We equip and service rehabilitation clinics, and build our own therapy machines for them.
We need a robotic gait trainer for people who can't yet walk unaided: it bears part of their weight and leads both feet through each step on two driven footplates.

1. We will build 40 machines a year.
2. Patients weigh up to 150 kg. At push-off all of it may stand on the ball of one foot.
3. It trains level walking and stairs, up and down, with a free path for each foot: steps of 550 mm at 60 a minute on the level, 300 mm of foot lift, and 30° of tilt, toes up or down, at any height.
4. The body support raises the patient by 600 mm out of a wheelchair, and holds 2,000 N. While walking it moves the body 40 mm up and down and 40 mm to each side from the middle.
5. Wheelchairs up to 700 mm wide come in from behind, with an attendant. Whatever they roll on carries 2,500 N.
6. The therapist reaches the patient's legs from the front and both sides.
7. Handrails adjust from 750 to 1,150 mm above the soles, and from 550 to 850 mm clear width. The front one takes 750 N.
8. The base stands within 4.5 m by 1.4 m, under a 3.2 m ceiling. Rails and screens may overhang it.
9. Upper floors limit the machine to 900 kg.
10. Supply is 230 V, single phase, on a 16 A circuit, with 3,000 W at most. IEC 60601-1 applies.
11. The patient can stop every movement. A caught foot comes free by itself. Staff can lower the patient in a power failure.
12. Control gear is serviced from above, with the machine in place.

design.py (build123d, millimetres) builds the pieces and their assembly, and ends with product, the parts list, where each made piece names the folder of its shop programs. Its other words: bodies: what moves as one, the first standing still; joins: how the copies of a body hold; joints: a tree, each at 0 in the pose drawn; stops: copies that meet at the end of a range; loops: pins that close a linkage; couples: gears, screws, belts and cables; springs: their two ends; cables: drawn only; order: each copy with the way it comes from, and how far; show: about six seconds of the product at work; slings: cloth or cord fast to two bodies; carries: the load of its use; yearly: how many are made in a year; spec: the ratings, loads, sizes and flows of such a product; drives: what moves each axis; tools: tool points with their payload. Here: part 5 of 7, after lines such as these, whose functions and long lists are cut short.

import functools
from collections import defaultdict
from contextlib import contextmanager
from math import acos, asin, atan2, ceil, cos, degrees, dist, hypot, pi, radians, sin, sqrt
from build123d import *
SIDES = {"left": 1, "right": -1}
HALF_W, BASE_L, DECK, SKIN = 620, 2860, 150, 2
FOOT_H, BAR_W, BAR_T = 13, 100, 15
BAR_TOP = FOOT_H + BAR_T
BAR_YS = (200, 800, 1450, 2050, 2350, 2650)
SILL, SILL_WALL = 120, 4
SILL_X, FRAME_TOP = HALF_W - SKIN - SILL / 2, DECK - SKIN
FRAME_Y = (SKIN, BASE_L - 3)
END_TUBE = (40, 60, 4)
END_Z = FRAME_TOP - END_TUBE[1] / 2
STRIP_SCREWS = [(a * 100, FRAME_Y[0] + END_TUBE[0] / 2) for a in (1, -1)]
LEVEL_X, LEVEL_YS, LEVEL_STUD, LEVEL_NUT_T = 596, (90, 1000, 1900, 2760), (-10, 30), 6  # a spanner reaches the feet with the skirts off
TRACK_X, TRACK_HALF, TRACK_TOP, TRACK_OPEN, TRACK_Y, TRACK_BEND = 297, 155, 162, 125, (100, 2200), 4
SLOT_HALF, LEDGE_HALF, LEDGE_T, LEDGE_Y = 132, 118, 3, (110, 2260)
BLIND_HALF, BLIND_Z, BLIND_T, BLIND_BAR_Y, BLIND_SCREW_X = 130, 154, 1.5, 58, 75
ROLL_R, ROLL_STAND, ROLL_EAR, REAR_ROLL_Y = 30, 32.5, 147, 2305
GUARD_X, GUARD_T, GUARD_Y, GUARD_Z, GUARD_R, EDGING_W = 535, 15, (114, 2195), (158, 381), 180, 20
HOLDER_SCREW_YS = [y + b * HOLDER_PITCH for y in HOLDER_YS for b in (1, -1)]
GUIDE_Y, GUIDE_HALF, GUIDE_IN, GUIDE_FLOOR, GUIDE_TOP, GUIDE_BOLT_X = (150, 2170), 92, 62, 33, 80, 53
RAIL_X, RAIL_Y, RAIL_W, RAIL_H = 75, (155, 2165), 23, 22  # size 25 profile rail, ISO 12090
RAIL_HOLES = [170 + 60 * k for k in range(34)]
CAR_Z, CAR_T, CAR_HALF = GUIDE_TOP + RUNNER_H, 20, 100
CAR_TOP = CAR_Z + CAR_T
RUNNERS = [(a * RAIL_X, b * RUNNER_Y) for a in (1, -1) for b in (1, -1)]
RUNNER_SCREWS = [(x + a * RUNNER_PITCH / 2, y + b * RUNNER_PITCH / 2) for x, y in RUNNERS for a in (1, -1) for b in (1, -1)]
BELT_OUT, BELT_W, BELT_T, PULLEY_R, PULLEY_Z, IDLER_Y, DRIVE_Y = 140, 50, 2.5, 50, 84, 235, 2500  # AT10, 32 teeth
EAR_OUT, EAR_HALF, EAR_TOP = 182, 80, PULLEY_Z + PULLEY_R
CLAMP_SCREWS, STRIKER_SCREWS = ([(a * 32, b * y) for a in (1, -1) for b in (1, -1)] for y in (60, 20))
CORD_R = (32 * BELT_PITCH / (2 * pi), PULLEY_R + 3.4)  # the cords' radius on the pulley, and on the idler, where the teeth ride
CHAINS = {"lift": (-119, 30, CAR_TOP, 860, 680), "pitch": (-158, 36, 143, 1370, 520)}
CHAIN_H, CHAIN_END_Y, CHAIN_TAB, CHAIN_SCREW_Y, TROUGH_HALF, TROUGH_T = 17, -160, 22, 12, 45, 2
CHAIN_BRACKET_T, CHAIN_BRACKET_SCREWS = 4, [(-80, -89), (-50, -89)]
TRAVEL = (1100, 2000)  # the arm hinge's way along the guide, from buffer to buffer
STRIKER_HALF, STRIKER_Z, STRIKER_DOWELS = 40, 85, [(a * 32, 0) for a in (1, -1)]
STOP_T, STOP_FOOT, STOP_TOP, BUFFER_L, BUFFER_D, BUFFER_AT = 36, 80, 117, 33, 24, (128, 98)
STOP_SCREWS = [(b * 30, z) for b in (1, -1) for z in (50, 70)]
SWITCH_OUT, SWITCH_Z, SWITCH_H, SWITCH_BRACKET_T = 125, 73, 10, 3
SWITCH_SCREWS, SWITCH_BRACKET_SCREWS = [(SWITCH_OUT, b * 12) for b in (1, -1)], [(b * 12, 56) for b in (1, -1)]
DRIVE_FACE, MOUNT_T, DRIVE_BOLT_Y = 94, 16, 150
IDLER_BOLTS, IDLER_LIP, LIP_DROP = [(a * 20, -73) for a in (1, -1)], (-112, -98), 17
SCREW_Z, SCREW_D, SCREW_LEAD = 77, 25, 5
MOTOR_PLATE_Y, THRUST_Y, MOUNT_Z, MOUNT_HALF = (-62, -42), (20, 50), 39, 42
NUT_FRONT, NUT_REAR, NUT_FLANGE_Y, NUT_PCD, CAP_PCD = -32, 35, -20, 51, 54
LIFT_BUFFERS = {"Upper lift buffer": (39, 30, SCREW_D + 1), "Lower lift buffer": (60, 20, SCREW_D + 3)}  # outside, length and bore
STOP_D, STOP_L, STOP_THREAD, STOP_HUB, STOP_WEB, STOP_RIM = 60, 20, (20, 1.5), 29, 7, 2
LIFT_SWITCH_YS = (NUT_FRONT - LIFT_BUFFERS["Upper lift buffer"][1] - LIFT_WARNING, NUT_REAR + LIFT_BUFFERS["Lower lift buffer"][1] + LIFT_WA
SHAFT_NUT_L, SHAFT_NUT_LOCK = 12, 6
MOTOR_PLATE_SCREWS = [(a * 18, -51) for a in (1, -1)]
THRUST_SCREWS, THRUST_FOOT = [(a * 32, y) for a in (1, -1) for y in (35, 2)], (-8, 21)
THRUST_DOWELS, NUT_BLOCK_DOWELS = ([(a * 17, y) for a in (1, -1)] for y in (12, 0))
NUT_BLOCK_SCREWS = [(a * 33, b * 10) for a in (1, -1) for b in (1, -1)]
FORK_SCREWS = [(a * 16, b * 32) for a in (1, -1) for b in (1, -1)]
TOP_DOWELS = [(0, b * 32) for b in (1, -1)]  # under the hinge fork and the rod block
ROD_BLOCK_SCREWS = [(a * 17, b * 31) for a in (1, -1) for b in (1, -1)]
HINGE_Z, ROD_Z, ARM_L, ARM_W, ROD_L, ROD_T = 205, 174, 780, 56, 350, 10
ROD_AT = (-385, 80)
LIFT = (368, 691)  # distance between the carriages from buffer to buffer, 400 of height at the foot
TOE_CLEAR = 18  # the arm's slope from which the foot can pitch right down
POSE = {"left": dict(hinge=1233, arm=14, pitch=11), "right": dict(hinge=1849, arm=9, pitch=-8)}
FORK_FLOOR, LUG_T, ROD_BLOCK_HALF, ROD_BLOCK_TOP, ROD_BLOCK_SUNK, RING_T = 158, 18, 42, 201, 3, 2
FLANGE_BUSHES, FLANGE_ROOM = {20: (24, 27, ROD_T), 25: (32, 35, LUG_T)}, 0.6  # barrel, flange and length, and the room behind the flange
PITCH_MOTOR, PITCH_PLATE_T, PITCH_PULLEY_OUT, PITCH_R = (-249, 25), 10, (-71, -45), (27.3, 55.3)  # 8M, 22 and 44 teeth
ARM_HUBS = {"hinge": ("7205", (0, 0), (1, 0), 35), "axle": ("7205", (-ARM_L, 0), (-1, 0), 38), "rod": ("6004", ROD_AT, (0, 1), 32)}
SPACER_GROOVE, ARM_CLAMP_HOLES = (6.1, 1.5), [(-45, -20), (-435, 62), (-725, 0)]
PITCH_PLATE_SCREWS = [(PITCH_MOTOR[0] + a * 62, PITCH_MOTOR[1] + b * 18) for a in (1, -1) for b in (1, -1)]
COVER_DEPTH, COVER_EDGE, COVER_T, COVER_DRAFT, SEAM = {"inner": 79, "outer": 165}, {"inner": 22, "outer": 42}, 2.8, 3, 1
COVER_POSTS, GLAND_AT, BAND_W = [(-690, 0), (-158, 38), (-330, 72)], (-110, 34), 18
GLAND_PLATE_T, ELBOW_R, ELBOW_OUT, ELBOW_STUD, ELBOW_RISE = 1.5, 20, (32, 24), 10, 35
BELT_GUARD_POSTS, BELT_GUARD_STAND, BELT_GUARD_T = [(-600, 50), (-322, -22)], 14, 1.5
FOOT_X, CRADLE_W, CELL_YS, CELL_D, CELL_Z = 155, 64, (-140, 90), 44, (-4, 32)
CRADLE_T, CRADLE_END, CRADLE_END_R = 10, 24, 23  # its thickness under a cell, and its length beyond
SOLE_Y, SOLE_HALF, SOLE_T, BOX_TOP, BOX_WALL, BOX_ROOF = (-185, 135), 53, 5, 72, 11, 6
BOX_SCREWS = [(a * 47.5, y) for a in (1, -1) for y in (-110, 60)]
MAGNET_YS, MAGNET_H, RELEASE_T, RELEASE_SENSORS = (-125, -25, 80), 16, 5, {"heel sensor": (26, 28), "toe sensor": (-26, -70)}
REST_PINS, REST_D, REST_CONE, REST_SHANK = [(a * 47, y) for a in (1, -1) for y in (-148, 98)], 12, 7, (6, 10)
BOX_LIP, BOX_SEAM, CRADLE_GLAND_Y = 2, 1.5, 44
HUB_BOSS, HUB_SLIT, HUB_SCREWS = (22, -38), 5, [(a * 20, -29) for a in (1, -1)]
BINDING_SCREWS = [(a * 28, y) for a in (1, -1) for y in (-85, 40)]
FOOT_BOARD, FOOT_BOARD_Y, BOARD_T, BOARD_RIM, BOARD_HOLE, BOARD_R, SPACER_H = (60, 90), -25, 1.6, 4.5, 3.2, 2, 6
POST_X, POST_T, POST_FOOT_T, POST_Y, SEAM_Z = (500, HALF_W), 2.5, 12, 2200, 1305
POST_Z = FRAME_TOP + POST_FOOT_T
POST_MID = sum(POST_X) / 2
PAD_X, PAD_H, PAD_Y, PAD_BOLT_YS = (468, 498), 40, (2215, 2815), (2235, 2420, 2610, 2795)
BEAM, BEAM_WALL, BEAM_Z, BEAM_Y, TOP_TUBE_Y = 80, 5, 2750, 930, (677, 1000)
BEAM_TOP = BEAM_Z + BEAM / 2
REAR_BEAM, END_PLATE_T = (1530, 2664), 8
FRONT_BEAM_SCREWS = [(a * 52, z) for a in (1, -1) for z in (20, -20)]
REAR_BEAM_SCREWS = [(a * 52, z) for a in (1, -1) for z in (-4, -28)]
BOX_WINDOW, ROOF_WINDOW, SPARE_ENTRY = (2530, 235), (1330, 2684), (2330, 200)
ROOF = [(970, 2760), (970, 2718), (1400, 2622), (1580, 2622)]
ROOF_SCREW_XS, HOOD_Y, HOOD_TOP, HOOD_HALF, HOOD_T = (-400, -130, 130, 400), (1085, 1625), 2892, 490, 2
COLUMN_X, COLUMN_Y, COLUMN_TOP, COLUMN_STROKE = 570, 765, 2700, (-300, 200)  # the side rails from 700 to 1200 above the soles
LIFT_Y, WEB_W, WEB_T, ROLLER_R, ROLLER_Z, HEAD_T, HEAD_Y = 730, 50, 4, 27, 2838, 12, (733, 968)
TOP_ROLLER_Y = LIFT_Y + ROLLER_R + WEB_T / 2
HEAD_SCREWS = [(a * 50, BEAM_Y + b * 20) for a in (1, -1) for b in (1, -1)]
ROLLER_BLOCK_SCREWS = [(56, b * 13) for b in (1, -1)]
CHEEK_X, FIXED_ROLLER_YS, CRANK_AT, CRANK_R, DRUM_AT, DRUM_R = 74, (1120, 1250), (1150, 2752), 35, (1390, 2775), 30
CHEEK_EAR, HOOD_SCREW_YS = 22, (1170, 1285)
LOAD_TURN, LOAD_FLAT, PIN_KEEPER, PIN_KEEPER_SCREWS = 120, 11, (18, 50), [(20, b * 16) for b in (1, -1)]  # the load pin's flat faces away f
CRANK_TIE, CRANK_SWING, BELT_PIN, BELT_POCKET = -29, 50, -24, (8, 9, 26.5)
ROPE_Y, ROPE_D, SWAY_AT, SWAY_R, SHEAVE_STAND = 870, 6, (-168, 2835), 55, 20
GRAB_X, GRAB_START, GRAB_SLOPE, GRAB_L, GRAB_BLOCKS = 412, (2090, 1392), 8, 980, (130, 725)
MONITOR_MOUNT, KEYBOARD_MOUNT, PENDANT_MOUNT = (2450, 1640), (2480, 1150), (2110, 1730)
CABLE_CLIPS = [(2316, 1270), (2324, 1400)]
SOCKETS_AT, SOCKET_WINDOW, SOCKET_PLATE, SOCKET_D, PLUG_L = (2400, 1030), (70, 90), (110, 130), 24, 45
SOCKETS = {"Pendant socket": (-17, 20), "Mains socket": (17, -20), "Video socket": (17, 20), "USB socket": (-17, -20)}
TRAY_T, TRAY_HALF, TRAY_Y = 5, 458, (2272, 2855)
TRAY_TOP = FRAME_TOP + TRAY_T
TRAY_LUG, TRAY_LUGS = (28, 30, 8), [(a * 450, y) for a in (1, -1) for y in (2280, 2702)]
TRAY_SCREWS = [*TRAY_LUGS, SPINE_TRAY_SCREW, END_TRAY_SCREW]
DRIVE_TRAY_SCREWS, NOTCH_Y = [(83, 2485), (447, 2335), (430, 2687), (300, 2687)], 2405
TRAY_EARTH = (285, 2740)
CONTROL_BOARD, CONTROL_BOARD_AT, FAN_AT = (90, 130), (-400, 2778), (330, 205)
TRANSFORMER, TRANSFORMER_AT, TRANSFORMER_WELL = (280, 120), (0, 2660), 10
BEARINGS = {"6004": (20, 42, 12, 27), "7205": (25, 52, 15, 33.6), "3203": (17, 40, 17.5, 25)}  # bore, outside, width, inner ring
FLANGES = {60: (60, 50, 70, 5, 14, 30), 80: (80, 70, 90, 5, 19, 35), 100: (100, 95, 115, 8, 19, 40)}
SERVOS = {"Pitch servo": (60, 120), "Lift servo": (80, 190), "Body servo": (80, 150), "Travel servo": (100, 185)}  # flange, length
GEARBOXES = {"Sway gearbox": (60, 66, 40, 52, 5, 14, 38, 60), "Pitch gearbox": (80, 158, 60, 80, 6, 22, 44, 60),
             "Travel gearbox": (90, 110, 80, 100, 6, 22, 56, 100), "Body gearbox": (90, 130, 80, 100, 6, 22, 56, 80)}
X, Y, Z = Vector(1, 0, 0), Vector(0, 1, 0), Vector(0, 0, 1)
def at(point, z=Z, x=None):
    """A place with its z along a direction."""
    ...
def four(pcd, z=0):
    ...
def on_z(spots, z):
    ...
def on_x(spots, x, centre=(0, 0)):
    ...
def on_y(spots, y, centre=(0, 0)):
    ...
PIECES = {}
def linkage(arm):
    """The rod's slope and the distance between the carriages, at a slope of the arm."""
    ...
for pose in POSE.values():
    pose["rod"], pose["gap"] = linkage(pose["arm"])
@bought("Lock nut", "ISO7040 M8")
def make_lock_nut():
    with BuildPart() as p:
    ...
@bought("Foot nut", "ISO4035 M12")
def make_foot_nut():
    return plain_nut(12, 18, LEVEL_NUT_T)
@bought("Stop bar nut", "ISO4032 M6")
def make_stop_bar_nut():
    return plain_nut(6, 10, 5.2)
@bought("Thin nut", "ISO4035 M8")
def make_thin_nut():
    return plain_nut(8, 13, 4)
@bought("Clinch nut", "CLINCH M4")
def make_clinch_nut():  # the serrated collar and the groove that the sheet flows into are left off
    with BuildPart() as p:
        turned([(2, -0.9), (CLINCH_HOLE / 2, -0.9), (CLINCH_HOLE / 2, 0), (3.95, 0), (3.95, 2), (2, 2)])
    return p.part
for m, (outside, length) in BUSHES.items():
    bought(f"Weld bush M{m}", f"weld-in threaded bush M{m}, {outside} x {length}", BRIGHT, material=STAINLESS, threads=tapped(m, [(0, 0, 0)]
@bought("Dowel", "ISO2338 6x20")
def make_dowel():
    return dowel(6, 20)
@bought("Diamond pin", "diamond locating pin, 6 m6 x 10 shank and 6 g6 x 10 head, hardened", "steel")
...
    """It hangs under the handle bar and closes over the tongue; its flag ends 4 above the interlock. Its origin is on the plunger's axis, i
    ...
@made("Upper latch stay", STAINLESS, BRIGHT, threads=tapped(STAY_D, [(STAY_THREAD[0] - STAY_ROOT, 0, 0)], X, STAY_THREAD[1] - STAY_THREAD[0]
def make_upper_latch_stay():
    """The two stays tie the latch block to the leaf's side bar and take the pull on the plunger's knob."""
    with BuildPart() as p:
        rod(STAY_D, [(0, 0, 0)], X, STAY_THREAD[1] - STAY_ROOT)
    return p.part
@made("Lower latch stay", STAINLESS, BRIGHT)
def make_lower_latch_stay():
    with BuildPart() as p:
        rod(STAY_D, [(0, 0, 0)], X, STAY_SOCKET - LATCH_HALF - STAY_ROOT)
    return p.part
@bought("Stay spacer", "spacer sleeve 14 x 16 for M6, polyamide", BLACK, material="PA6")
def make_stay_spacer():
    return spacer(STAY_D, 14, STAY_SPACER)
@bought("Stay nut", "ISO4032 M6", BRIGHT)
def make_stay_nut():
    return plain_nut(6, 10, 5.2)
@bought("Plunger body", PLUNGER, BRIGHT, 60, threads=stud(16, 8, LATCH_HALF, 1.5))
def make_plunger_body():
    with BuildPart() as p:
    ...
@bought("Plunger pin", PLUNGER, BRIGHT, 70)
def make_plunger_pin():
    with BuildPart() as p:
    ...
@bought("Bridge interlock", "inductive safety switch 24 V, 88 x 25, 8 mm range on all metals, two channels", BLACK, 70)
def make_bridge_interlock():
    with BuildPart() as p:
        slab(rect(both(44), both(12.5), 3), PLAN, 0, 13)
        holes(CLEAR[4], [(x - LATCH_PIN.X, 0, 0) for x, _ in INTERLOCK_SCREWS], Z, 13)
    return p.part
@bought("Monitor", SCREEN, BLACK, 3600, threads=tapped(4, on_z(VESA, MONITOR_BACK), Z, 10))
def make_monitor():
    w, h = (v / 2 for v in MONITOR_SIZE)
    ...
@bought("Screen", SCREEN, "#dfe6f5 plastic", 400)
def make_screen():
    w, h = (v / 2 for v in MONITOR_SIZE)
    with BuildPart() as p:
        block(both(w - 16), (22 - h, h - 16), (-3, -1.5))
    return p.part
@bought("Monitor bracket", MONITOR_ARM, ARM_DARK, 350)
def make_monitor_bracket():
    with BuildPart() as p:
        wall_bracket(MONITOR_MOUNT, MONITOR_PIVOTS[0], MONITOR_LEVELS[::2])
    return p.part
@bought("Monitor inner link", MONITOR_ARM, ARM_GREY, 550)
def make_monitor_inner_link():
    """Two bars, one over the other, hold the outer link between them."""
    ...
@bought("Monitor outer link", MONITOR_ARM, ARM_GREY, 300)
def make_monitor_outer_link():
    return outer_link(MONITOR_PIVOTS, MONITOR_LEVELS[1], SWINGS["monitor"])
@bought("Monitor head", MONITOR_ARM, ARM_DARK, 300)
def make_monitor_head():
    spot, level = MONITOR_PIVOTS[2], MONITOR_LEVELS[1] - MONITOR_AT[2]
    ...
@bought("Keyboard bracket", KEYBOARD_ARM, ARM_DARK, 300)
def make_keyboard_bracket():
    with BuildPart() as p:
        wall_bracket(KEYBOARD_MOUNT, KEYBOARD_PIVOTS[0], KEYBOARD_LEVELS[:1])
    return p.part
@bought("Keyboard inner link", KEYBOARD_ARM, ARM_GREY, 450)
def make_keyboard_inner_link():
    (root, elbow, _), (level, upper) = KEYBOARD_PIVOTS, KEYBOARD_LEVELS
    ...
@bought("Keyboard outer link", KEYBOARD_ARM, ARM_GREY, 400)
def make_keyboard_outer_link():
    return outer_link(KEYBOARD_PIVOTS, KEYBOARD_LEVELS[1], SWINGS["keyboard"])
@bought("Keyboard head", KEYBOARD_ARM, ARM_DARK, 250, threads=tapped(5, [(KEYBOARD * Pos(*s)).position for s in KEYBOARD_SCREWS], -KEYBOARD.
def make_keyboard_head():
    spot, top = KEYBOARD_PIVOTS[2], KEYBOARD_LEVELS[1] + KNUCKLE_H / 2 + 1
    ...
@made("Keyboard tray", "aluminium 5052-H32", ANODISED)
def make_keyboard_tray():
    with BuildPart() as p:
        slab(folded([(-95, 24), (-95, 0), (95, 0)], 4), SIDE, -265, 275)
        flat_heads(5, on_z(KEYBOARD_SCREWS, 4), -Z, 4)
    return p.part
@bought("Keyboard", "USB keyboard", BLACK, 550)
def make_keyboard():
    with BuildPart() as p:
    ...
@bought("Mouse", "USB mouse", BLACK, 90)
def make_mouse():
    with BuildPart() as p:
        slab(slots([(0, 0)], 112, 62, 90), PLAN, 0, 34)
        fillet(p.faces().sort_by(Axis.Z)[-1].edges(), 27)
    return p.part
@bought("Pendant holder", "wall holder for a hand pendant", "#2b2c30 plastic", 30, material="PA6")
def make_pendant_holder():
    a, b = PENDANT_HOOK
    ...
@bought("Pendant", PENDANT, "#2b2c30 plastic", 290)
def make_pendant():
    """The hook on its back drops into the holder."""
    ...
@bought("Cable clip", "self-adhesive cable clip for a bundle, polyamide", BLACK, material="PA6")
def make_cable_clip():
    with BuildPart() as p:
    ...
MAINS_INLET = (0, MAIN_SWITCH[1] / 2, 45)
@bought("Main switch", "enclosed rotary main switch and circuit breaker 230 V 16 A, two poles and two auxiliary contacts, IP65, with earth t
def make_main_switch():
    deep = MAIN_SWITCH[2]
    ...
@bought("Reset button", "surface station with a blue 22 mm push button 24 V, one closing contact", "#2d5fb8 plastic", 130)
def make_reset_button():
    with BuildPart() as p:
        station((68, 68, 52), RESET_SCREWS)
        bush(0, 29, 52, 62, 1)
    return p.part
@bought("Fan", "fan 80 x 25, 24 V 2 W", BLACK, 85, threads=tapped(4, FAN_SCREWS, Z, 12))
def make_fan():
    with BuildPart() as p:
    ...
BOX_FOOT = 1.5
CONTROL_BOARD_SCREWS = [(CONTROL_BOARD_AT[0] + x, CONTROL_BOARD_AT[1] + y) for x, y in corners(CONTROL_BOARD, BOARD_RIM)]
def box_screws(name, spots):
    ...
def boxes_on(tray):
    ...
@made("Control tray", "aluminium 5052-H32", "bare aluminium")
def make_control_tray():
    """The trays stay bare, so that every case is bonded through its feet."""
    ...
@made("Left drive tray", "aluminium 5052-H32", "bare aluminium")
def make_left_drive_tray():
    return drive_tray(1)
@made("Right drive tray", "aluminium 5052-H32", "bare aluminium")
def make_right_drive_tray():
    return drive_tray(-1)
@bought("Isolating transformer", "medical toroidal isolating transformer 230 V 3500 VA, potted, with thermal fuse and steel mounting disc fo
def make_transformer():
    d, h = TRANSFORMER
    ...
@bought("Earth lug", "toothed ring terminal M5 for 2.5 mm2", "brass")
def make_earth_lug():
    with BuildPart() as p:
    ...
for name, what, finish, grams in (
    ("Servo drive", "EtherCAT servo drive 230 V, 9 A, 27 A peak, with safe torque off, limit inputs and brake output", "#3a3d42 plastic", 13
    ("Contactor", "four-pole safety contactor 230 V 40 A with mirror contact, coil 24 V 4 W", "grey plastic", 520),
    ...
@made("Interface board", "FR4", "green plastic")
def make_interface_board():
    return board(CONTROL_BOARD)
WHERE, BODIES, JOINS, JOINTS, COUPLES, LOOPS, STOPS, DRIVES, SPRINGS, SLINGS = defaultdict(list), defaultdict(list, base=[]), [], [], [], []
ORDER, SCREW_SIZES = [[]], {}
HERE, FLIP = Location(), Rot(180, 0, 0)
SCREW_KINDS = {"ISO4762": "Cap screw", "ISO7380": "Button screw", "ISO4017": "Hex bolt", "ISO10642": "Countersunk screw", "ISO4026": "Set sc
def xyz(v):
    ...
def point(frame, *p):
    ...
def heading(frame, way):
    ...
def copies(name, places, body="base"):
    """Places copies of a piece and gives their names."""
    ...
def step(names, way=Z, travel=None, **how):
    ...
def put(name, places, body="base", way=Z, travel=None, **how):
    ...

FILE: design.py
def screws(size, frame, spots, way, body="base", then=(), black=False):
    """Screws whose heads bear at the spots and whose shanks run along the way, both in the frame. All are set with threadlocker."""
    standard, thread = size.split()
    name = f"{'Black screw' if black else SCREW_KINDS[standard]} {thread}"
    SCREW_SIZES[name] = (standard, *map(int, thread[1:].split("x")))
    PIECES[name] = {"bought": size, **({"finish": "blackened steel"} if black else {})}
    out, travel = heading(frame, -way), SCREW_SIZES[name][2] + 5
    return put(name, [frame * at(p, -way) for p in spots], body, out, travel, **({"path": [xyz(Vector(out) * travel), *then]} if then else {}))


@contextmanager
def bench(name, way=Z, travel=None, **how):
    """What is put inside is built aside and then fitted as one."""
    ORDER.append([])
    yield
    steps = ORDER.pop()
    ORDER[-1].append({"group": name, "steps": steps})
    step(["@" + name], way, travel, **how)


def join(kind, one, *others):
    JOINS.extend([one, o, kind] for group in others for o in (group if isinstance(group, list) else [group]))


def joint(name, kind, on, moves, frame, way=Z, **more):
    JOINTS.append(dict(name=name, type=kind, on=on, moves=moves, at=point(frame, 0, 0, 0), axis=heading(frame, way), **more))


def bushes(m, tube, frame, spots, way, body="base"):
    """Threaded bushes, welded flush into a tube's wall; the way points out of it."""
    join("weld", tube, put(f"Weld bush M{m}", [frame * at(p, way) for p in spots], body, heading(frame, way), 30))


def dowels(carriage, frame, spots, z, body):
    pins = put("Dowel", [frame * Pos(x, y, z - 10) for x, y in spots], body, Z, 45)
    join("press", carriage, pins)
    return pins


def locators(carriage, frame, spots, z, body):
    """A round dowel and a diamond pin stand out of the carriage's top or underside."""
    way = Z if z == CAR_TOP else -Z
    dowels(carriage, frame, spots[:1], z, body)
    join("press", carriage, put("Diamond pin", frame * at((*spots[1], z), way, Vector(spots[0]) - Vector(spots[1])), body, Z, 45))


def grommet(name, wall, place):
    join("snap", wall, put(name, place, way=heading(place, Z), travel=20))


def bearing(size, place, housing, outer_body, inner_body):
    """Pressed into its housing from the place's +z."""
    outer, inner = step(copies(f"Bearing {size} outer ring", place, outer_body) + copies(f"Bearing {size} inner ring", place, inner_body), heading(place, Z), 40)
    join("press", outer, housing)
    return inner


def shoulder(size, frame, way, body):
    """The outer spacer of a through bore along the frame's x, and its set screw."""
    outside = BEARINGS[size][1]
    put(f"Outer spacer {outside}", frame * at((0, 0, 0), X), body, X, 60)
    screws("ISO4026 M6x10", frame, [way * (outside / 2 - SPACER_GROOVE[1] + 10)], -way, body)


def hub(size, frame, housing, outer_body, inner_body):
    """Two bearings and their spacer, about the frame's z."""
    bore, _, width, _ = BEARINGS[size]
    inside = ARM_W / 2 - width
    bearing(size, frame * Pos(0, 0, inside), housing, outer_body, inner_body)
    put(f"Spacer {bore}", frame * Pos(0, 0, -inside), inner_body, heading(frame, -Z), 60)
    bearing(size, frame * FLIP * Pos(0, 0, inside), housing, outer_body, inner_body)


def flange_bushes(bore, cheek, frames, body, then=()):
    """Each frame lies in the middle of a hub, and its z points through the cheek."""
    for frame in frames:
        inward = xyz(Vector(heading(frame, -Z)) * (FLANGE_BUSHES[bore][2] + 5))
        join("press", cheek, put(f"Flange bush {bore}", frame * Pos(0, 0, JAW), body, path=[inward, *then]))


def cap(bore, place, body):
    put(f"Cap {bore}", place, body, heading(place, Z), 20)
    screws("ISO7380 M8x20", place, [(0, 0, CAP_T)], -Z, body)


def pin(name, bore, frame, half, body):
    """The pin goes in from the frame's -z, and its cap clamps the stack."""
    put(name, frame * Pos(0, 0, -half), body, heading(frame, -Z), 2 * half + 5)
    cap(bore, frame * Pos(0, 0, half), body)


def servo(name, place, body, rotor_body):
    _, _, pcd, m, _, proud = FLANGES[SERVOS[name][0]]
    case, rotor = step(copies(name, place, body) + copies(name + " rotor", place, rotor_body), heading(place, -Z), proud + 15)
    screws(f"ISO4762 M{m}x20", place, four(pcd, -8), Z, body)
    joint(rotor_body, "hinge", body, rotor_body, place)
    return case, rotor


def gear_motor(name, box, motor, place, body, out_body, ratio, screw, grip, travel=70):
    """A servo on a planetary gearbox whose face is the place's z = 0; the joint of out_body turns about the same z."""
    pcd, flange, rotor_body = GEARBOXES[box][3], place * motor_place(box), name + " rotor"
    with bench(name + " gear motor", heading(place, -Z), travel):
        _, sun, shaft = step(copies(box, place, body) + copies(box + " input", flange, rotor_body) + copies(box + " output", place, out_body))
        case, rotor = servo(motor, flange, body, rotor_body)
    screws(screw, place, four(pcd, grip), -Z, body)
    join("clamp", sun, rotor)
    COUPLES.append({"follows": rotor_body, "drive": out_body, "ratio": ratio, "between": [sun, shaft], "unit": True})
    return [case, rotor], shaft


def turn(s):
    """Turns a piece of the left side round for the right."""
    return Rot(0, 0, 0 if s > 0 else 180)


# ---- Base frame
bars = put("Cross bar", [Pos(0, y, FOOT_H) for y in BAR_YS])
sills = [put(f"{side.title()} sill", Pos(s * SILL_X, 0, FRAME_TOP - SILL / 2)) for side, s in SIDES.items()]
spine = put("Spine", Pos(0, 0, FRAME_TOP - SILL / 2))
ends = put("End tube", [Pos(0, FRAME_Y[0] + END_TUBE[0] / 2, END_Z), Pos(0, FRAME_Y[1] - END_TUBE[0] / 2, END_Z)])
pads = put("Post pad", [Pos(s * sum(PAD_X) / 2, 0, FRAME_TOP) for s in (1, -1)])
for tube in (*sills, spine):
    join("weld", tube, bars, ends)  # MAG fillet welds, as on all painted steel
for sill, pad, s in zip(sills, pads, (1, -1)):
    join("weld", sill, pad)
    join("weld", pad, put("Tray lug", [Pos(x, y, FRAME_TOP) * turn(s) for x, y in TRAY_LUGS if s * x > 0]))
    bushes(6, sill, HERE, [(s * GUARD_X, y, FRAME_TOP) for y in HOLDER_SCREW_YS], Z)
    bushes(12, sill, HERE, [(s * LEVEL_X, y, BAR_TOP) for y in LEVEL_YS], -Z)
bushes(6, spine, HERE, on_z(PLATFORM_FOOT_SCREWS, FRAME_TOP), Z)
bushes(12, spine, HERE, on_z([TRANSFORMER_AT], FRAME_TOP), Z)
bushes(6, ends[1], HERE, on_y(PLATFORM_REAR_SCREWS, FRAME_Y[1]), Y)
for k, place in enumerate(Pos(s * LEVEL_X, y, BAR_TOP) for s in (1, -1) for y in LEVEL_YS):
    with bench(f"levelling foot {k + 1}", -Z, 45):
        put("Levelling foot", place)
        put("Foot nut", place * Pos(0, 0, -LEVEL_NUT_T), travel=45)
EARTH_LUGS = {}


def earth(name, place):
    """A ring terminal under a screw of its own; the coat is masked there."""
    EARTH_LUGS[name] = place
    put("Earth lug", place, way=heading(place, Z), travel=20)
    screws("ISO7380 M5x6", place, [(0, 0, 1)], -Z)


earth("frame", Pos(TRACK_X - BELT_OUT, BAR_YS[5], BAR_TOP))

# ---- Guides, carriages, lift screws and travel drives
LEGS = {}
for side, s in SIDES.items():
    q, track = POSE[side], Pos(s * TRACK_X, 0, 0)
    main, second, screw, rods = (f"{side} {b}" for b in ("main carriage", "second carriage", "lift rotor", "rods"))
    main_at, second_at = track * Pos(0, q["hinge"], 0), track * Pos(0, q["hinge"] - q["gap"], 0)
    spindle, nut_at = (frame * at((0, 0, SCREW_Z), Y) for frame in (second_at, main_at))
    low_pivot = second_at * at((0, 0, ROD_Z), X * s)
    leg = LEGS[side] = dict(main=main_at, second=second_at, low_pivot=low_pivot)
    trough_at, mirrored = track * Pos(-s * BELT_OUT, 0, 0), lambda spots, z: [(s * x, y, z) for x, y in spots]
    fixed_ends = [spot for kind in CHAINS for spot in chain_screws(kind, CHAINS[kind][3])]
    with bench(f"{side} trough"):
        trough = put("Chain trough", trough_at * Pos(0, 0, BAR_TOP))
        join("press", trough, put("Clinch nut", [track * at(p, -Z) for p in mirrored(fixed_ends, BAR_TOP)], way=-Z, travel=20))
    screws("ISO7380 M5x12", trough_at, [(0, y, CHAIN_FLOOR) for y in TROUGH_SCREW_YS], -Z)
    with bench(f"{side} guide", Z, 250):
        put("Guide beam", track)
        for a in (1, -1):
            put("Profile rail", track * Pos(a * RAIL_X, 0, GUIDE_TOP))
        screws("ISO4762 M6x25", track, [(a * RAIL_X, y, GUIDE_TOP + RAIL_H - 9) for a in (1, -1) for y in RAIL_HOLES], -Z)
        with bench(f"{side} second carriage unit", -Y, q["hinge"] + 700):
            plate = put("Second carriage", second_at * Pos(0, 0, CAR_Z), second)
            with bench(f"{side} screw unit", -Z, 100):
                thrust = put("Thrust block", second_at * Pos(0, 0, SCREW_Z), second)
                bearing("3203", spindle * Pos(0, 0, THRUST_FRONT), thrust, second, screw)
                put("Thrust cap", spindle * Pos(0, 0, THRUST_Y[1]), second, Y, 20)
                screws("ISO4762 M5x16", spindle, four(CAP_PCD, THRUST_Y[1] + 5), -Z, second)
                with bench(f"{side} ball screw", Y, 90):
                    ball_screw, ball_nut = step(copies("Ball screw", spindle, screw) + copies("Ball nut", nut_at, main))
                    collar_at = spindle * Pos(0, 0, LIFT[0] + NUT_FRONT - LIFT_BUFFERS["Upper lift buffer"][1])
                    upper_buffer = put("Upper lift buffer", collar_at, screw, -Y, 360)
                    collar = put("Stop collar", collar_at, screw, -Y, 350)
                    join("glue", collar, upper_buffer)
                put("Shaft nut", spindle * Pos(0, 0, THRUST_FRONT - SHAFT_NUT_L) * Rot(0, 0, 90), screw, -Y, 60)
                coupling = put("Coupling", spindle, screw, -Y, 40)
            locators(plate, second_at, THRUST_DOWELS, CAR_Z, second)
            screws("ISO4762 M8x30", second_at, on_z(THRUST_SCREWS, CAR_TOP - 9), -Z, second)
            locators(plate, second_at, TOP_DOWELS, CAR_TOP, second)
            with bench(f"{side} lift motor", -Y, 60):
                put("Lift motor plate", second_at * Pos(0, 0, SCREW_Z), second)
                lift_motor = servo("Lift servo", spindle * Pos(0, 0, MOTOR_PLATE_Y[0]) * Rot(0, 0, -90), second, screw)
            screws("ISO4762 M6x25", second_at, on_z(MOTOR_PLATE_SCREWS, CAR_TOP - 7), -Z, second)
            put("Runner block", [second_at * Pos(x, y, GUIDE_TOP) for x, y in RUNNERS], second, -Z, 60)
            screws("ISO4762 M6x20", second_at, on_z(RUNNER_SCREWS, CAR_TOP - 7), -Z, second)
        join("clamp", ball_screw, collar, coupling)
        join("clamp", coupling, lift_motor[1])
        with bench(f"{side} main carriage unit", Y, GUIDE_Y[1] + 200 - q["hinge"]):
            carriage = put("Main carriage", main_at * Pos(0, 0, CAR_Z), main)
            nut_block = put("Nut block", main_at * Pos(0, 0, SCREW_Z), main, -Z, 100)
            locators(carriage, main_at, NUT_BLOCK_DOWELS, CAR_Z, main)
            screws("ISO4762 M8x30", main_at, on_z(NUT_BLOCK_SCREWS, CAR_TOP - 9), -Z, main)
            for y in LIFT_SWITCH_YS:
                under = main_at * at((0, y, CAR_Z), -Z, Y) * Pos(-SWITCH_OUT, 0, 0)
                put("Limit switch", under, main, -Z, 20)
                screws("ISO4762 M3x12", under, on_z(SWITCH_SCREWS, SWITCH_H - 3.5), -Z, main)
            locators(carriage, main_at, TOP_DOWELS, CAR_TOP, main)
            striker_pins = dowels(carriage, main_at * Pos(s * BELT_OUT, 0, 0), STRIKER_DOWELS, CAR_Z, main)
            striker = put("Striker", main_at * Pos(s * BELT_OUT, 0, 0), main, -Z, 20)
            join("press", striker, striker_pins[0])
            with bench(f"{side} hinge fork"):
                fork = put("Hinge fork", main_at * Pos(0, 0, HINGE_Z), main)
                flange_bushes(25, fork, [main_at * at((0, 0, HINGE_Z), X * a) for a in (1, -1)], main, [[0, 0, 80]])
            screws("ISO4762 M8x25", main_at, on_z(FORK_SCREWS, FORK_FLOOR - 8), -Z, main)
            put("Runner block", [main_at * Pos(x, y, GUIDE_TOP) for x, y in RUNNERS], main, -Z, 60)
            screws("ISO4762 M6x20", main_at, on_z(RUNNER_SCREWS, CAR_TOP - 7), -Z, main)
        screws("ISO4762 M6x25", nut_at, four(NUT_PCD, NUT_FRONT), Z, main, [[0, -100, 0], [0, 0, 200]])
        lower_buffer = put("Lower lift buffer", nut_at * Pos(0, 0, NUT_REAR), main, Y, 120)
        join("glue", nut_block, lower_buffer)  # polyurethane adhesive
        stop_nut = put("Stop nut", spindle * Pos(0, 0, SCREW_END), screw, Y, 100)
        cap(STOP_THREAD[0], spindle * Pos(0, 0, SCREW_END + STOP_L), screw)
        buffers = []
        for y, switch_y, way in zip(STOP_YS, SWITCH_YS, (1, -1)):
            stop, switch = (track * Pos(0, v, 0) * turn(s) for v in (y, switch_y))
            put("Stop block", stop, way=X * s, travel=80)
            screws("ISO4762 M8x35", stop, on_x(STOP_SCREWS, GUIDE_HALF + 18), -X)
            buffers.append(put("Buffer", track * at((s * BUFFER_AT[0], y + way * STOP_T / 2, BUFFER_AT[1]), Y * way), way=Y * -way, travel=STOP_T + BUFFER_L + 5))
            with bench(f"{side} limit switch {len(buffers)}", X * s, 120):
                put("Switch bracket", switch)
                put("Limit switch", switch * Pos(0, 0, SWITCH_Z), travel=20)
                screws("ISO4762 M3x10", switch, on_z(SWITCH_SCREWS, SWITCH_Z + SWITCH_H - 3.5), -Z)
            screws("ISO4762 M5x12", switch, on_x(SWITCH_BRACKET_SCREWS, GUIDE_HALF + SWITCH_BRACKET_T), -X)
    screws("ISO4762 M8x20", track, on_z(GUIDE_BOLTS, GUIDE_FLOOR), -Z)

    idler_at, idler_body = track * Pos(s * BELT_OUT, IDLER_Y, PULLEY_Z), f"{side} idler"
    idler_axis = idler_at * at((0, 0, 0), X * s)
    with bench(f"{side} idler unit"):
        flange_bushes(20, put("Idler fork", idler_at), [idler_axis, idler_axis * FLIP], "base", [[0, 0, 80]])
        with bench(f"{side} idler wheel", Y, 120):
            idler = put("Idler", idler_axis, idler_body)
            hub("6004", idler_axis, idler, idler_body, "base")
        pin("Rod pin", 20, idler_axis, JAW + ROD_T, "base")
    screws("ISO4762 M8x35", idler_at, on_z(IDLER_BOLTS, BAR_TOP - PULLEY_Z + 24), -Z)
    with bench(f"{side} jack screw", -Y, 50):
        screws("ISO4017 M8x40", idler_at, [(0, BAR_YS[0] - BAR_W / 2 - IDLER_Y - 40, JACK_Z)], Y)
        put("Thin nut", idler_at * at((0, IDLER_LIP[0], JACK_Z), -Y), way=Y, travel=40)
    drive_at, pulley_body = track * Pos(s * DRIVE_FACE, DRIVE_Y, PULLEY_Z) * turn(s), f"{side} drive pulley"
    drive_axis = drive_at * at((0, 0, 0), X, Y * -s)
    with bench(f"{side} travel drive"):
        put("Drive plate", drive_at)
        travel_motor, shaft = gear_motor(f"{side} travel", "Travel gearbox", "Travel servo", drive_axis, "base", pulley_body, 10, "ISO4762 M6x20", MOUNT_T - 6.5)
        pulley = put("Drive pulley", drive_axis * Pos(0, 0, BELT_OUT - DRIVE_FACE - ARM_W / 2), pulley_body, X * s, 60)
    join("clamp", pulley, shaft)
    screws("ISO4762 M8x35", drive_at, [(MOUNT_T / 2, b * DRIVE_BOLT_Y, BAR_TOP - PULLEY_Z + 24) for b in (1, -1)], -Z)
    belt = put("Travel belt", track * Pos(s * BELT_OUT, 0, PULLEY_Z), in_place="threaded")
    clamp_at = main_at * Pos(s * BELT_OUT, 0, EAR_TOP + BELT_T)
    belt_clamp = put("Belt clamp", clamp_at, main)
    screws("ISO10642 M6x25", clamp_at, on_z(CLAMP_SCREWS, 8), -Z, main)
    screws("ISO10642 M6x45", clamp_at, on_z(STRIKER_SCREWS, 8), -Z, main)
    put("Chain bracket", second_at * Pos(0, 0, CAR_TOP + CHAIN_BRACKET_T / 2) * Rot(0, 0 if s > 0 else 180, 0), second)
    screws("ISO7380 M5x12", second_at, mirrored(CHAIN_BRACKET_SCREWS, CAR_TOP + CHAIN_BRACKET_T), -Z, second)
    for kind, name, body in (("lift", "lift chain", second), ("pitch", "drag chain", main)):
        chain = put(f"{side.title()} {name}", track * Pos(s * CHAINS[kind][0], 0, 0), in_place="threaded")
        screws("ISO7380 M4x8", track, mirrored(chain_screws(kind, CHAINS[kind][3]), CHAIN_FLOOR + 2), -Z, then=[[0, GUIDE_Y[1] + 80 - CHAINS[kind][3], 0], [0, 0, 200]])
        SLINGS.append([chain, "base", body])  # a drag chain rolls along its trough and never comes taut
    screws("ISO7380 M4x6", second_at, mirrored(chain_screws("lift", CHAIN_END_Y), CAR_TOP - 2), Z, second, [[0, 120, 0], [0, 0, 200]])
    screws("ISO7380 M4x8", main_at, mirrored(chain_screws("pitch", CHAIN_END_Y), CHAINS["pitch"][2] - CHAIN_H + 2), -Z, main)

    joint(f"{side} travel", "slide", "base", main, main_at * Pos(0, 0, CAR_Z), Y, range=[y - q["hinge"] for y in TRAVEL])
    joint(f"{side} lift", "slide", main, second, spindle, Z, range=[round(q["gap"] - d, 2) for d in LIFT[::-1]])
    joint(pulley_body, "hinge", "base", pulley_body, drive_axis)
    joint(idler_body, "hinge", "base", idler_body, idler_axis)
    STOPS += [{"joint": f"{side} travel", "at": y - q["hinge"], "between": [striker, buffer]} for y, buffer in zip(TRAVEL, buffers)]
    STOPS += [{"joint": f"{side} lift", "at": round(q["gap"] - d, 2), "between": pair} for d, pair in zip(LIFT, ([ball_nut, upper_buffer], [stop_nut, lower_buffer]))]
    COUPLES += [
        {"follows": pulley_body, "drive": f"{side} travel", "ratio": -s * degrees(1 / CORD_R[0]), "between": [pulley, belt_clamp], "belt": belt},
        {"follows": idler_body, "drive": pulley_body, "between": [idler, pulley], "belt": belt},
        {"follows": screw, "drive": f"{side} lift", "ratio": 360 / SCREW_LEAD, "between": [ball_screw, ball_nut], "unit": True},
    ]
    DRIVES += [
        {"joint": f"{side} travel", "by": travel_motor, "rated": 890, "peak": 2670, "speed": 1600, "brake": True},  # 70 kg at 10 m/s2 ask 700 N
        {"joint": f"{side} lift", "by": list(lift_motor), "rated": 5400, "peak": 9000, "speed": 316, "brake": True},  # 150 kg on one low plate ask 4400 N; the peak is limited, and the speed to 3800 rpm, so that the screw doesn't whirl
    ]

# ---- Control tray and track covers
def gear(tray, z):
    for name, spots in boxes_on(tray).items():
        put(name, [Pos(x, y, z) for x, y in spots])
        screws("ISO4762 M4x6", HERE, on_z(box_screws(name, spots), z + BOX_FOOT), -Z)


with bench("control box"):
    put("Control tray", Pos(0, 0, FRAME_TOP))
    gear(0, TRAY_TOP)
    put("Board spacer", [Pos(x, y, TRAY_TOP) for x, y in CONTROL_BOARD_SCREWS])
    put("Interface board", Pos(*CONTROL_BOARD_AT, TRAY_TOP + SPACER_H))
    screws("ISO4762 M3x6", HERE, on_z(CONTROL_BOARD_SCREWS, TRAY_TOP + SPACER_H + BOARD_T), -Z)
    earth("tray", Pos(*TRAY_EARTH, TRAY_TOP))
screws("ISO7380 M4x12", HERE, on_z(TRAY_SCREWS, TRAY_TOP), -Z)
put("Isolating transformer", Pos(*TRANSFORMER_AT, TRAY_TOP))
screws("ISO4762 M12x140", HERE, on_z([TRANSFORMER_AT], TRAY_TOP + TRANSFORMER[1] - TRANSFORMER_WELL), -Z)
for side, s in SIDES.items():
    with bench(f"{side} drive tray"):
        put(f"{side.title()} drive tray", Pos(0, 0, TRAY_TOP))
        gear(s, TRAY_TOP + TRAY_T)
    screws("ISO7380 M4x10", HERE, [(s * x, y, TRAY_TOP + TRAY_T) for x, y in DRIVE_TRAY_SCREWS], -Z)
for s in (1, -1):
    for roll_at in (at((s * TRACK_X, FRAME_Y[0] + END_TUBE[0], ROLL_Z), Y), Pos(s * TRACK_X, REAR_ROLL_Y, TRAY_TOP)):
        put("Cover roll", roll_at)
        screws("ISO7380 M4x6", roll_at, [(a * ROLL_EAR, 0, 2) for a in (1, -1)], -Z)

# ---- Deck; the side skirts go on last, and come off alone for the feet, belts and switches
with bench("deck", Z, 300):
    front = put("Front skirt", HERE)
    strip = put("Centre strip", Pos(0, 0, FRAME_TOP))
    frames = []
    for side, s in SIDES.items():
        with bench(f"{side} track frame"):
            frames.append(put("Track frame", Pos(s * TRACK_X, 0, DECK)))
            join("weld", frames[-1], put("Band ledge", [Pos(s * TRACK_X + a * (TRACK_HALF - SKIN + LEDGE_HALF) / 2, 0, BLIND_Z - LEDGE_T) for a in (1, -1)], way=-Z, travel=30))
join("weld", front, strip, frames)  # TIG stitches from below, as on all thin sheet
join("weld", strip, frames)
screws("ISO7380 M4x6", HERE, on_z(STRIP_SCREWS, DECK), -Z)
for side in SIDES:
    for end, body, way in (("front", "second", -1), ("rear", "main", 1)):
        bar_at, carriage = LEGS[side][body] * Pos(0, way * BLIND_BAR_Y, 0) * turn(way), f"{side} {body} carriage"
        put("Band bar", bar_at * Pos(0, 0, CAR_TOP), carriage)
        band = put(f"{side.title()} {end} track band", bar_at * Pos(0, 0, BLIND_Z), in_place="threaded")  # drawn off its roll, along the ledges
        screws("ISO7380 M5x30", bar_at, [(a * BLIND_SCREW_X, 0, BLIND_Z + BLIND_T) for a in (1, -1)], -Z, carriage)
        # the band doesn't stretch: it winds on its spring roll
        SPRINGS.append({"copy": band, "from": [carriage, point(bar_at, 0, 0, BLIND_Z)], "to": ["base", point(bar_at, 0, BLIND_L[side, end], BLIND_Z)]})

# ---- Arms and feet
for side, s in SIDES.items():
    q, leg = POSE[side], LEGS[side]
    main, second, rods, arm, foot, pinion = (f"{side} {b}" for b in ("main carriage", "second carriage", "rods", "arm", "foot", "pitch pulley"))
    arm_at = leg["arm"] = leg["main"] * Pos(0, 0, HINGE_Z) * Rot(-q["arm"], 0, 0)
    ankle = leg["ankle"] = arm_at * Pos(0, -ARM_L, 0) * Rot(q["arm"] - q["pitch"], 0, 0)
    foot_at = leg["foot"] = ankle * Pos(s * (FOOT_X - TRACK_X), 0, 0)
    hinge, high_pivot, axle = arm_at * at((0, 0, 0), X * s), arm_at * at((0, *ROD_AT), X * s), ankle * at((0, 0, 0), X * -s)
    plate_at = arm_at * at((-s * ARM_W / 2, *PITCH_MOTOR), X * -s)
    with bench(f"{side} rod block"):
        rod_block = put("Rod block", leg["second"] * Pos(0, 0, ROD_Z), second)
        shoulder("6004", leg["second"] * Pos(0, 0, ROD_Z), Y, second)
        hub("6004", leg["low_pivot"], rod_block, second, rods)
        for name, a, flip in (("outer", s, HERE), ("inner", -s, FLIP)):
            with bench(f"{side} {name} rod", X * a, 30):
                lift_rod = put("Lift rod", leg["second"] * Pos(a * (JAW + ROD_T / 2), 0, ROD_Z) * Rot(q["rod"], 0, 0), rods)
                flange_bushes(20, lift_rod, [leg["low_pivot"] * flip, high_pivot * flip], rods)
        pin("Rod pin", 20, leg["low_pivot"], JAW + ROD_T, rods)
    screws("ISO4762 M8x70", leg["second"], on_z(ROD_BLOCK_SCREWS, ROD_BLOCK_TOP - ROD_BLOCK_SUNK), -Z, second)
    with bench(f"{side} leg", Z, 300):
        link = put("Arm", arm_at, arm)
        for size, centre, way, _ in ARM_HUBS.values():
            shoulder(size, arm_at * Pos(0, *centre), Vector(0, *way), arm)
        hub("7205", hinge, link, arm, main)
        hub("6004", high_pivot, link, arm, rods)
        hub("7205", axle, link, arm, foot)
        with bench(f"{side} axle", X * -s, 80):
            shaft = put("Foot axle", axle, foot)
            join("press", shaft, put("Pulley key", axle, foot, heading(axle, X), 15))
            large = put("Axle pulley", axle * Pos(0, 0, -PITCH_PULLEY_OUT[1]), foot, X * s, 110)
            join("clamp", large, shaft)
        cap(25, axle * FLIP * Pos(0, 0, ARM_W / 2), foot)
        put("Pitch motor plate", plate_at, arm, X * -s, 30)
        screws("ISO4762 M8x25", arm_at, on_x(PITCH_PLATE_SCREWS, -s * (ARM_W / 2 + PITCH_PLATE_T)), X * s, arm)
        pitch_motor, output = gear_motor(f"{side} pitch", "Pitch gearbox", "Pitch servo", plate_at, arm, pinion, 100, "ISO7380 M6x20", PITCH_PLATE_T, 120)
        small = put("Motor pulley", plate_at * Pos(0, 0, -PITCH_PULLEY_OUT[1] - ARM_W / 2), pinion, X * -s, 40)
        join("clamp", small, output)
        put("Guard spacer", [arm_at * at(p, X * -s) for p in on_x(BELT_GUARD_POSTS, -s * ARM_W / 2)], arm, X * -s, 20)
        belt_guard_at = arm_at * Pos(-s * (ARM_W / 2 + BELT_GUARD_STAND + BELT_GUARD_T / 2), 0, 0)
        put("Belt guard", belt_guard_at, arm, X * -s, 80)
        screws("ISO7380 M5x8", belt_guard_at, on_x(BELT_GUARD_POSTS, -s * BELT_GUARD_T / 2), X * s, arm)
        join("press", shaft, put("Cradle key", axle, foot, heading(axle, X), 15))
        belt = put("Pitch belt", arm_at * Pos(s * sum(PITCH_PULLEY_OUT) / 2, 0, 0), arm, in_place="wound")
        for half, a in (("inner", -s), ("outer", s)):
            put(f"{half.title()} cover post", [arm_at * at(p, X * a) for p in on_x(COVER_POSTS, a * ARM_W / 2)], arm, X * a, 20)
    pin("Hinge pin", 25, hinge, JAW + LUG_T, main)
    pin("Rod pin", 20, high_pivot, JAW + ROD_T, rods)
    gland_at = arm_at * at((-s * COVER_DEPTH["inner"], *GLAND_AT), X * -s)
    leg["elbow"] = arm_at * at((-s * (COVER_DEPTH["inner"] + GLAND_PLATE_T), *GLAND_AT), X * -s, -Y.rotate(Axis.X, -ELBOW_RISE))
    with bench(f"{side} inner cover unit", X * -s, 190):
        join("glue", put(f"{side.title()} inner cover", arm_at, arm), put("Gland plate", gland_at, arm, X * -s, 20))
        put("Elbow gland", leg["elbow"], arm, X * -s, 20)
        put("Gland nut", gland_at * Pos(0, 0, -COVER_T - 5), arm, X * s, 20)
    screws("ISO7380 M5x12", arm_at, on_x(COVER_POSTS, -s * COVER_DEPTH["inner"]), X * s, arm, [[0, 0, 400]])
    with bench(f"{side} outer cover unit", X * s, 190):
        join("glue", put(f"{side.title()} outer cover", arm_at, arm), put("Seam band", arm_at, arm, X * -s, 30))
    screws("ISO7380 M5x12", arm_at, on_x(COVER_POSTS, s * COVER_DEPTH["outer"]), X * -s, arm)
    with bench(f"{side} footplate", X * -s, 90):
        cradle = put("Cradle", foot_at, foot)
        leg["gland"] = foot_at * at((0, CRADLE_GLAND_Y, CELL_Z[0] - CRADLE_T), -Z, Y)
        put("Elbow gland", leg["gland"], foot, heading(foot_at, -Z), 20)
        put("Load cell", [foot_at * Pos(0, y, CELL_Z[0]) for y in CELL_YS], foot, heading(foot_at, Z))
        screws("ISO4017 M10x20", foot_at, [(0, y, CELL_Z[0] - CRADLE_T) for y in CELL_YS], Z, foot)
        put("Sole plate", foot_at * Pos(0, 0, CELL_Z[1]), foot, heading(foot_at, Z))
        screws("ISO4762 M10x16", foot_at, [(0, y, BOX_Z) for y in CELL_YS], -Z, foot)
        put("Board spacer", [foot_at * Pos(x, y, BOX_Z) for x, y in FOOT_BOARD_SCREWS], foot, heading(foot_at, Z))
        put("Foot board", foot_at * Pos(0, FOOT_BOARD_Y, BOX_Z + SPACER_H), foot, heading(foot_at, Z))
        screws("ISO4762 M3x6", foot_at, on_z(FOOT_BOARD_SCREWS, BOX_Z + SPACER_H + BOARD_T), -Z, foot)
        put("Foot box wall", [foot_at, foot_at * Pos(0, sum(SOLE_Y), 0) * turn(-1)], foot, heading(foot_at, Z))
        with bench(f"{side} foot box lid", heading(foot_at, Z)):
            lid = put("Foot box lid", foot_at, foot)
            join("press", lid, put("Rest pin", [foot_at * Pos(p) for p in on_z(REST_PINS, BOX_TOP)], foot, heading(foot_at, Z), 30))
        screws("ISO4762 M4x40", foot_at, on_z(BOX_SCREWS, CELL_Z[1]), Z, foot)
        put("Release sensor", [foot_at * Pos(p) for p in on_z(RELEASE_SENSORS.values(), BOX_TOP)], foot, heading(foot_at, Z), 30)
        magnets = put("Pot magnet", [foot_at * Pos(0, y, BOX_TOP) for y in MAGNET_YS], foot, heading(foot_at, Z), 30)
    cap(25, axle * Pos(0, 0, AXLE_END), foot)
    screws("ISO4762 M8x40", foot_at, on_y(HUB_SCREWS, HUB_BOSS[0]), -Y, foot, [heading(foot_at, Y * 150), [0, 0, 300]])
    join("clamp", cradle, shaft)
    sole_at = foot_at * Pos(0, 0, BOX_TOP + MAGNET_H + RELEASE_T)
    with bench(f"{side} binding", heading(foot_at, Z)):
        leg["plate"] = put("Release plate", sole_at * Pos(0, 0, -RELEASE_T), foot)
        put("Binding", sole_at, foot, heading(foot_at, Z))
        screws("ISO7380 M5x8", sole_at, on_z(BINDING_SCREWS, 3), -Z, foot)
    join("magnet", leg["plate"], magnets)
    leg["sole"] = point(sole_at, 0, -110, 0)  # the ball of the foot

    joint(arm, "hinge", main, arm, arm_at, -X)
    joint(rods, "hinge", second, rods, leg["low_pivot"])
    # 105 toe down and 88 toe up from level, once the foot is high enough for its toe to pass the deck
    joint(f"{side} pitch", "hinge", arm, foot, ankle, -X, range=[-105 - q["pitch"], 88 - q["pitch"]], after={f"{side} lift": round(q["gap"] - linkage(TOE_CLEAR)[1])})
    joint(pinion, "hinge", arm, pinion, plate_at)
    LOOPS.append({"between": [rods, arm], "at": point(high_pivot, 0, 0, 0), "axis": [1, 0, 0]})
    COUPLES.append({"follows": pinion, "drive": f"{side} pitch", "between": [small, large], "belt": belt})
    DRIVES.append({"joint": f"{side} pitch", "by": pitch_motor, "rated": 220, "peak": 260, "speed": 180, "brake": True})  # 150 kg at toe-off ask 200 N m; the peak is limited to spare the belt

# ---- Posts
for side, s in SIDES.items():
    mid, (inner_x, outer_x) = Pos(s * POST_MID, 0, 0), ((POST_X[0], POST_X[1] - POST_T) if s > 0 else (-POST_X[0] - POST_T, -POST_X[1]))
    with bench(f"{side} post", Z, 300):
        foot_plate = put("Post foot", Pos(0, 0, FRAME_TOP + POST_FOOT_T / 2) * Rot(0, 0 if s > 0 else 180, 0))
        inner = [put(f"{level} inner plate", Pos(inner_x, 0, 0), way=X * -s) for level in ("Lower", "Upper")]
        nut_x = s * (POST_X[0] + POST_T + NUT_PLATE_T / 2)
        nuts = put("Rear nut plate", Pos(nut_x, *REAR_BEAM), way=X * s)
        grab_nuts = put("Grab nut plate", [Pos(nut_x, *grab_point(k)) * Rot(a, 0, 0) for k, a in zip(GRAB_BLOCKS, (0, 180))], way=X * s)
        with bench(f"{side} front strip", X * s):
            lower = [put("Lower front strip", mid)]
            join("press", lower[0], put("Clinch nut", [mid * at(p, Y) for p in on_y(INTERLOCK_SCREWS, POST_Y + POST_T, (-POST_MID, 0))], way=Y, travel=20))
        lower.append(put("Switch strip" if s > 0 else "Lower back strip", mid * HEEL_PLACE, way=X * s))
        if s > 0:
            join("weld", lower[1], put("Weld nut M5", [mid * HEEL_PLACE * at(p, -Z) for p in on_z(SWITCH_STRIP_NUTS, -POST_T)], way=X, travel=200))
        upper = [put(f"Upper {face} strip", mid, way=X * s) for face in ("front", "back")]
        wall = at((s * HALF_W, *SPARE_ENTRY), X * s)
        weld_nut = put("Weld nut", wall * Pos(0, 0, -POST_T - 8), way=X * s)
        join("weld", lower[0], put("Weld nut M5", [mid * at(p, Y) for p in on_y(STRIP_NUTS, POST_Y + POST_T)], way=X * s, travel=200))
        console_nuts = put("Console nut plate", [Pos(s * (HALF_W - POST_T - NUT_PLATE_T / 2), *mount) for mount in (KEYBOARD_MOUNT, MONITOR_MOUNT, PENDANT_MOUNT)], way=X * s)
        hand_hole = at((s * HALF_W, *SOCKETS_AT), X * s)
        with bench(f"{side} outer plate", X * s):
            outer = [put("Lower outer plate", Pos(outer_x, 0, 0))]
            join("weld", outer[0], put("Weld nut M5", [hand_hole * at(p, -Z) for p in on_z(SOCKET_SCREWS, -POST_T)], way=X * -s, travel=20))
        outer.append(put("Upper outer plate", Pos(outer_x, 0, 0), way=X * s))
        nose = put("Nose plate", mid, way=-Y)
        with bench(f"{side} top tube", -Y):
            tube = put("Top tube", Pos(s * COLUMN_X, 0, BEAM_Z))
            join("weld", tube, put("Front nut plate", Pos(s * (COLUMN_X - BEAM / 2 + BEAM_WALL + NUT_PLATE_T / 2), BEAM_Y, BEAM_Z), way=Y))
        plate = put("Column plate", Pos(s * COLUMN_X, COLUMN_Y, COLUMN_TOP), way=-Z)
    for plates in (inner, outer):
        join("weld", plates[0], foot_plate, lower, plates[1])
        join("weld", plates[1], upper, nose)
    join("weld", inner[1], nuts, grab_nuts[0])
    join("weld", inner[0], grab_nuts[1])
    join("weld", outer[0], weld_nut, console_nuts[0])
    join("weld", outer[1], *console_nuts[1:])
    join("weld", tube, nose, plate)
    screws("ISO4762 M12x35", HERE, [(s * sum(PAD_X) / 2, y, POST_Z) for y in PAD_BOLT_YS], -Z)
    join("press", tube, put("Top tube plug", at((s * COLUMN_X, TOP_TUBE_Y[0], BEAM_Z), -Y), way=-Y, travel=30))
    put("Blind plug", wall, way=X * s, travel=20)
    with bench(f"{side} hand hole cover", X * s, 50):
        put("Socket plate" if s > 0 else "Blank plate", hand_hole)
        for name, spot in SOCKETS.items() if s > 0 else ():
            put(name, hand_hole * Pos(*spot, SKIN), way=X, travel=30)
            put("Socket nut", hand_hole * Pos(*spot, -5), way=-X, travel=30)
    screws("ISO7380 M5x12", hand_hole, on_z(SOCKET_SCREWS, SKIN), -Z)
    grommet("Grommet", lower[0], mid * at((INTERLOCK_HOLE[0], POST_Y, INTERLOCK_HOLE[1]), -Y))
    grommet("Post grommet", inner[0], at((s * POST_X[0], *BOX_WINDOW), X * -s))
    grommet("Roof grommet", inner[1], at((s * POST_X[0], *ROOF_WINDOW), X * -s))
    grommet("Cord grommet", tube, at((s * (COLUMN_X + BEAM / 2), *COIL_EXIT), X * s))
    earth(f"{side} post", Pos(s * POST_EARTH[0], POST_EARTH[1], POST_Z))
    if s > 0:
        switch_at = mid * HEEL_PLACE
        reset_at = switch_at * Pos(0, RESET_Y, 0)
        for name, place, hole, spots in (("Main switch", switch_at, "Heel grommet", MAIN_SWITCH_SCREWS), ("Reset button", reset_at, "Grommet", RESET_SCREWS)):
            grommet(hole, lower[1], place)
            put(name, place, way=Y, travel=30)
            screws("ISO7380 M5x12", place, on_z(spots, 4), -Z, then=[[0, MAIN_SWITCH[2], 0]])
        put("Mains gland", switch_at * at(MAINS_INLET, Y), way=-Z, travel=20)
        for plate, spot in zip(outer, CABLE_CLIPS):
            join("glue", plate, put("Cable clip", Pos(HALF_W, *spot), way=X, travel=20))

# ---- Roof
for name, centre, half, spots, size, threads in (
    ("Front beam", (BEAM_Y, BEAM_Z), FRONT_BEAM_HALF, FRONT_BEAM_SCREWS, "ISO4017 M8x25", FRONT_BUSHES),
    ("Rear beam", REAR_BEAM, REAR_BEAM_HALF, REAR_BEAM_SCREWS, "ISO4017 M8x20", [(8, CHEEK_BUSHES, Z)]),
):
    with bench(name.lower(), Z, 200):
        beam = put(name, Pos(0, *centre))
        for m, places, way in threads:
            bushes(m, beam, Pos(0, *centre), places, way)
        for s in (1, -1):
            join("weld", beam, put(name + " plate", Pos(s * (half + END_PLATE_T / 2), *centre), way=X * s))
    for s in (1, -1):
        screws(size, HERE, on_x(spots, s * half, centre), X * s)
put("Roof panel", HERE, way=-Z, travel=300)
screws("ISO7380 M5x8", HERE, [(x, ROOF[0][0] + SKIN, ROOF_LIP_Z) for x in ROOF_SCREW_XS], -Y)
screws("ISO7380 M5x8", HERE, [(x, REAR_BEAM[0], ROOF[3][1]) for x in ROOF_SCREW_XS], Z)


def roller(name, frame, on):
    with bench(name, Z, 100):
        hub("6004", frame, put("Belt roller", frame, name), name, on)
    joint(name, "hinge", on, name, frame)  # the belt turns it


crank_at, drum_at, gear_face = at((0, *CRANK_AT), X), at((0, *DRUM_AT), X), FLIP * Pos(0, 0, -CHEEK_X - MOUNT_T)
with bench("hoist unit", Z, 250):
    put("Hoist cheek", Pos(CHEEK_MID, 0, 0))
    body_motor, _ = gear_motor("body lift", "Body gearbox", "Body servo", crank_at * gear_face, "base", "body lift", 70, "ISO4762 M6x25", MOUNT_T)
    *hoist_motor, _ = step([c for name, body in (("Hoist motor", "base"), ("Hoist motor shaft", "drum"), ("Hoist limit switch", "base")) for c in copies(name, drum_at * gear_face, body)], X, 80)
    screws("ISO4762 M6x25", drum_at * gear_face, four(100, MOUNT_T), -Z)
    with bench("crank", -X, 100):
        crank_pin = crank_at * Pos(CRANK_R, 0, 0)
        flange_bushes(20, put("Crank web", crank_at, "body lift"), [crank_pin], "body lift")
        roller("crank roller", crank_pin, "body lift")
        put("Crank tie", crank_at * Pos(CRANK_TIE, 0, 0), "body lift", -X, 80)
        with bench("far web", -X, 30):
            far_web = put("Crank web", crank_at * FLIP, "body lift")
            flange_bushes(20, far_web, [crank_pin * FLIP], "body lift")
        pin("Rod pin", 20, crank_pin, JAW + ROD_T, "body lift")
        for a in (1, -1):
            screws("ISO7380 M8x20", crank_at, [(CRANK_TIE, 0, a * (JAW + ROD_T))], Z * -a, "body lift")
        join("press", far_web, put("Stub journal", crank_at * FLIP, "body lift", -X, 60))
    with bench("drum unit", -X, 100):
        drum = put("Hoist drum", drum_at, "drum")
        join("press", drum, put("Belt pin", drum_at * Pos(BELT_PIN, 0, -35), "drum", X, 120))
        join("press", drum, put("Stub journal", drum_at * FLIP, "drum", -X, 60))
    screws("ISO4026 M6x8", crank_at, [HUB_SCREW], X, "body lift")
    screws("ISO4026 M6x8", drum_at, [HUB_SCREW], X, "drum")
    with bench("far cheek", -X, 100):
        put("Hoist cheek", Pos(-CHEEK_MID, 0, 0))
        for frame, body in ((crank_at, "body lift"), (drum_at, "drum")):
            far = frame * FLIP
            flange = put("Bearing flange", far, way=-X, travel=40)
            screws("ISO4762 M6x25", far, four(100, CHEEK_X), Z)
            bearing("6004", frame * Pos(0, 0, -CHEEK_X - 14), flange, "base", body)
    for name, axle, y in zip(("front roller", "rear roller"), ("Roller pin", "Load pin"), FIXED_ROLLER_YS):
        frame = at((0, y, ROLLER_Z), X)
        roller(name, frame, "base")
        put("Roller sleeve", [frame * flip * Pos(0, 0, ARM_W / 2) for flip in (HERE, FLIP)])
        pin(axle, 20, (LOAD_PIN_AT if axle == "Load pin" else frame) * FLIP, CHEEK_X + MOUNT_T, "base")
    keeper_at = LOAD_PIN_AT * Pos(0, 0, CHEEK_X + MOUNT_T)
    put("Pin keeper", keeper_at, path=[heading(keeper_at, X * 10), [200, 0, 0]])
    screws("ISO4762 M5x16", keeper_at, on_z(PIN_KEEPER_SCREWS, CAP_T), -Z)
screws("ISO4762 M8x35", HERE, [(s * CHEEK_MID, y, z + BEAM / 2 + CHEEK_EAR) for s in (1, -1) for y, z in ((BEAM_Y, BEAM_Z), REAR_BEAM)], -Z)
top_roller = Pos(0, TOP_ROLLER_Y, ROLLER_Z)
with bench("belt head"):
    put("Head plate", Pos(0, 0, BEAM_TOP))
    for s in (1, -1):
        with bench(f"roller block {s}"):
            flange_bushes(20, put("Roller block", top_roller * turn(s)), [top_roller * at((0, 0, 0), X * s)], "base")
        screws("ISO4017 M8x40", top_roller * turn(s), on_z(ROLLER_BLOCK_SCREWS, ROLLER_FOOT + 12), -Z)
        put("Lock nut", [top_roller * turn(s) * at(p, -Z) for p in on_z(ROLLER_BLOCK_SCREWS, ROLLER_FOOT - HEAD_T)], way=-Z, travel=30)
    roller("top roller", top_roller * at((0, 0, 0), X), "base")
    pin("Rod pin", 20, top_roller * at((0, 0, 0), X), JAW + ROD_T, "base")
screws("ISO4017 M8x25", HERE, on_z(HEAD_SCREWS, BEAM_TOP + HEAD_T), -Z)
sway_at = Pos(SWAY_AT[0], SWAY_FACE, SWAY_AT[1])
sway_axis = sway_at * at((0, 0, 0), -Y, -X)
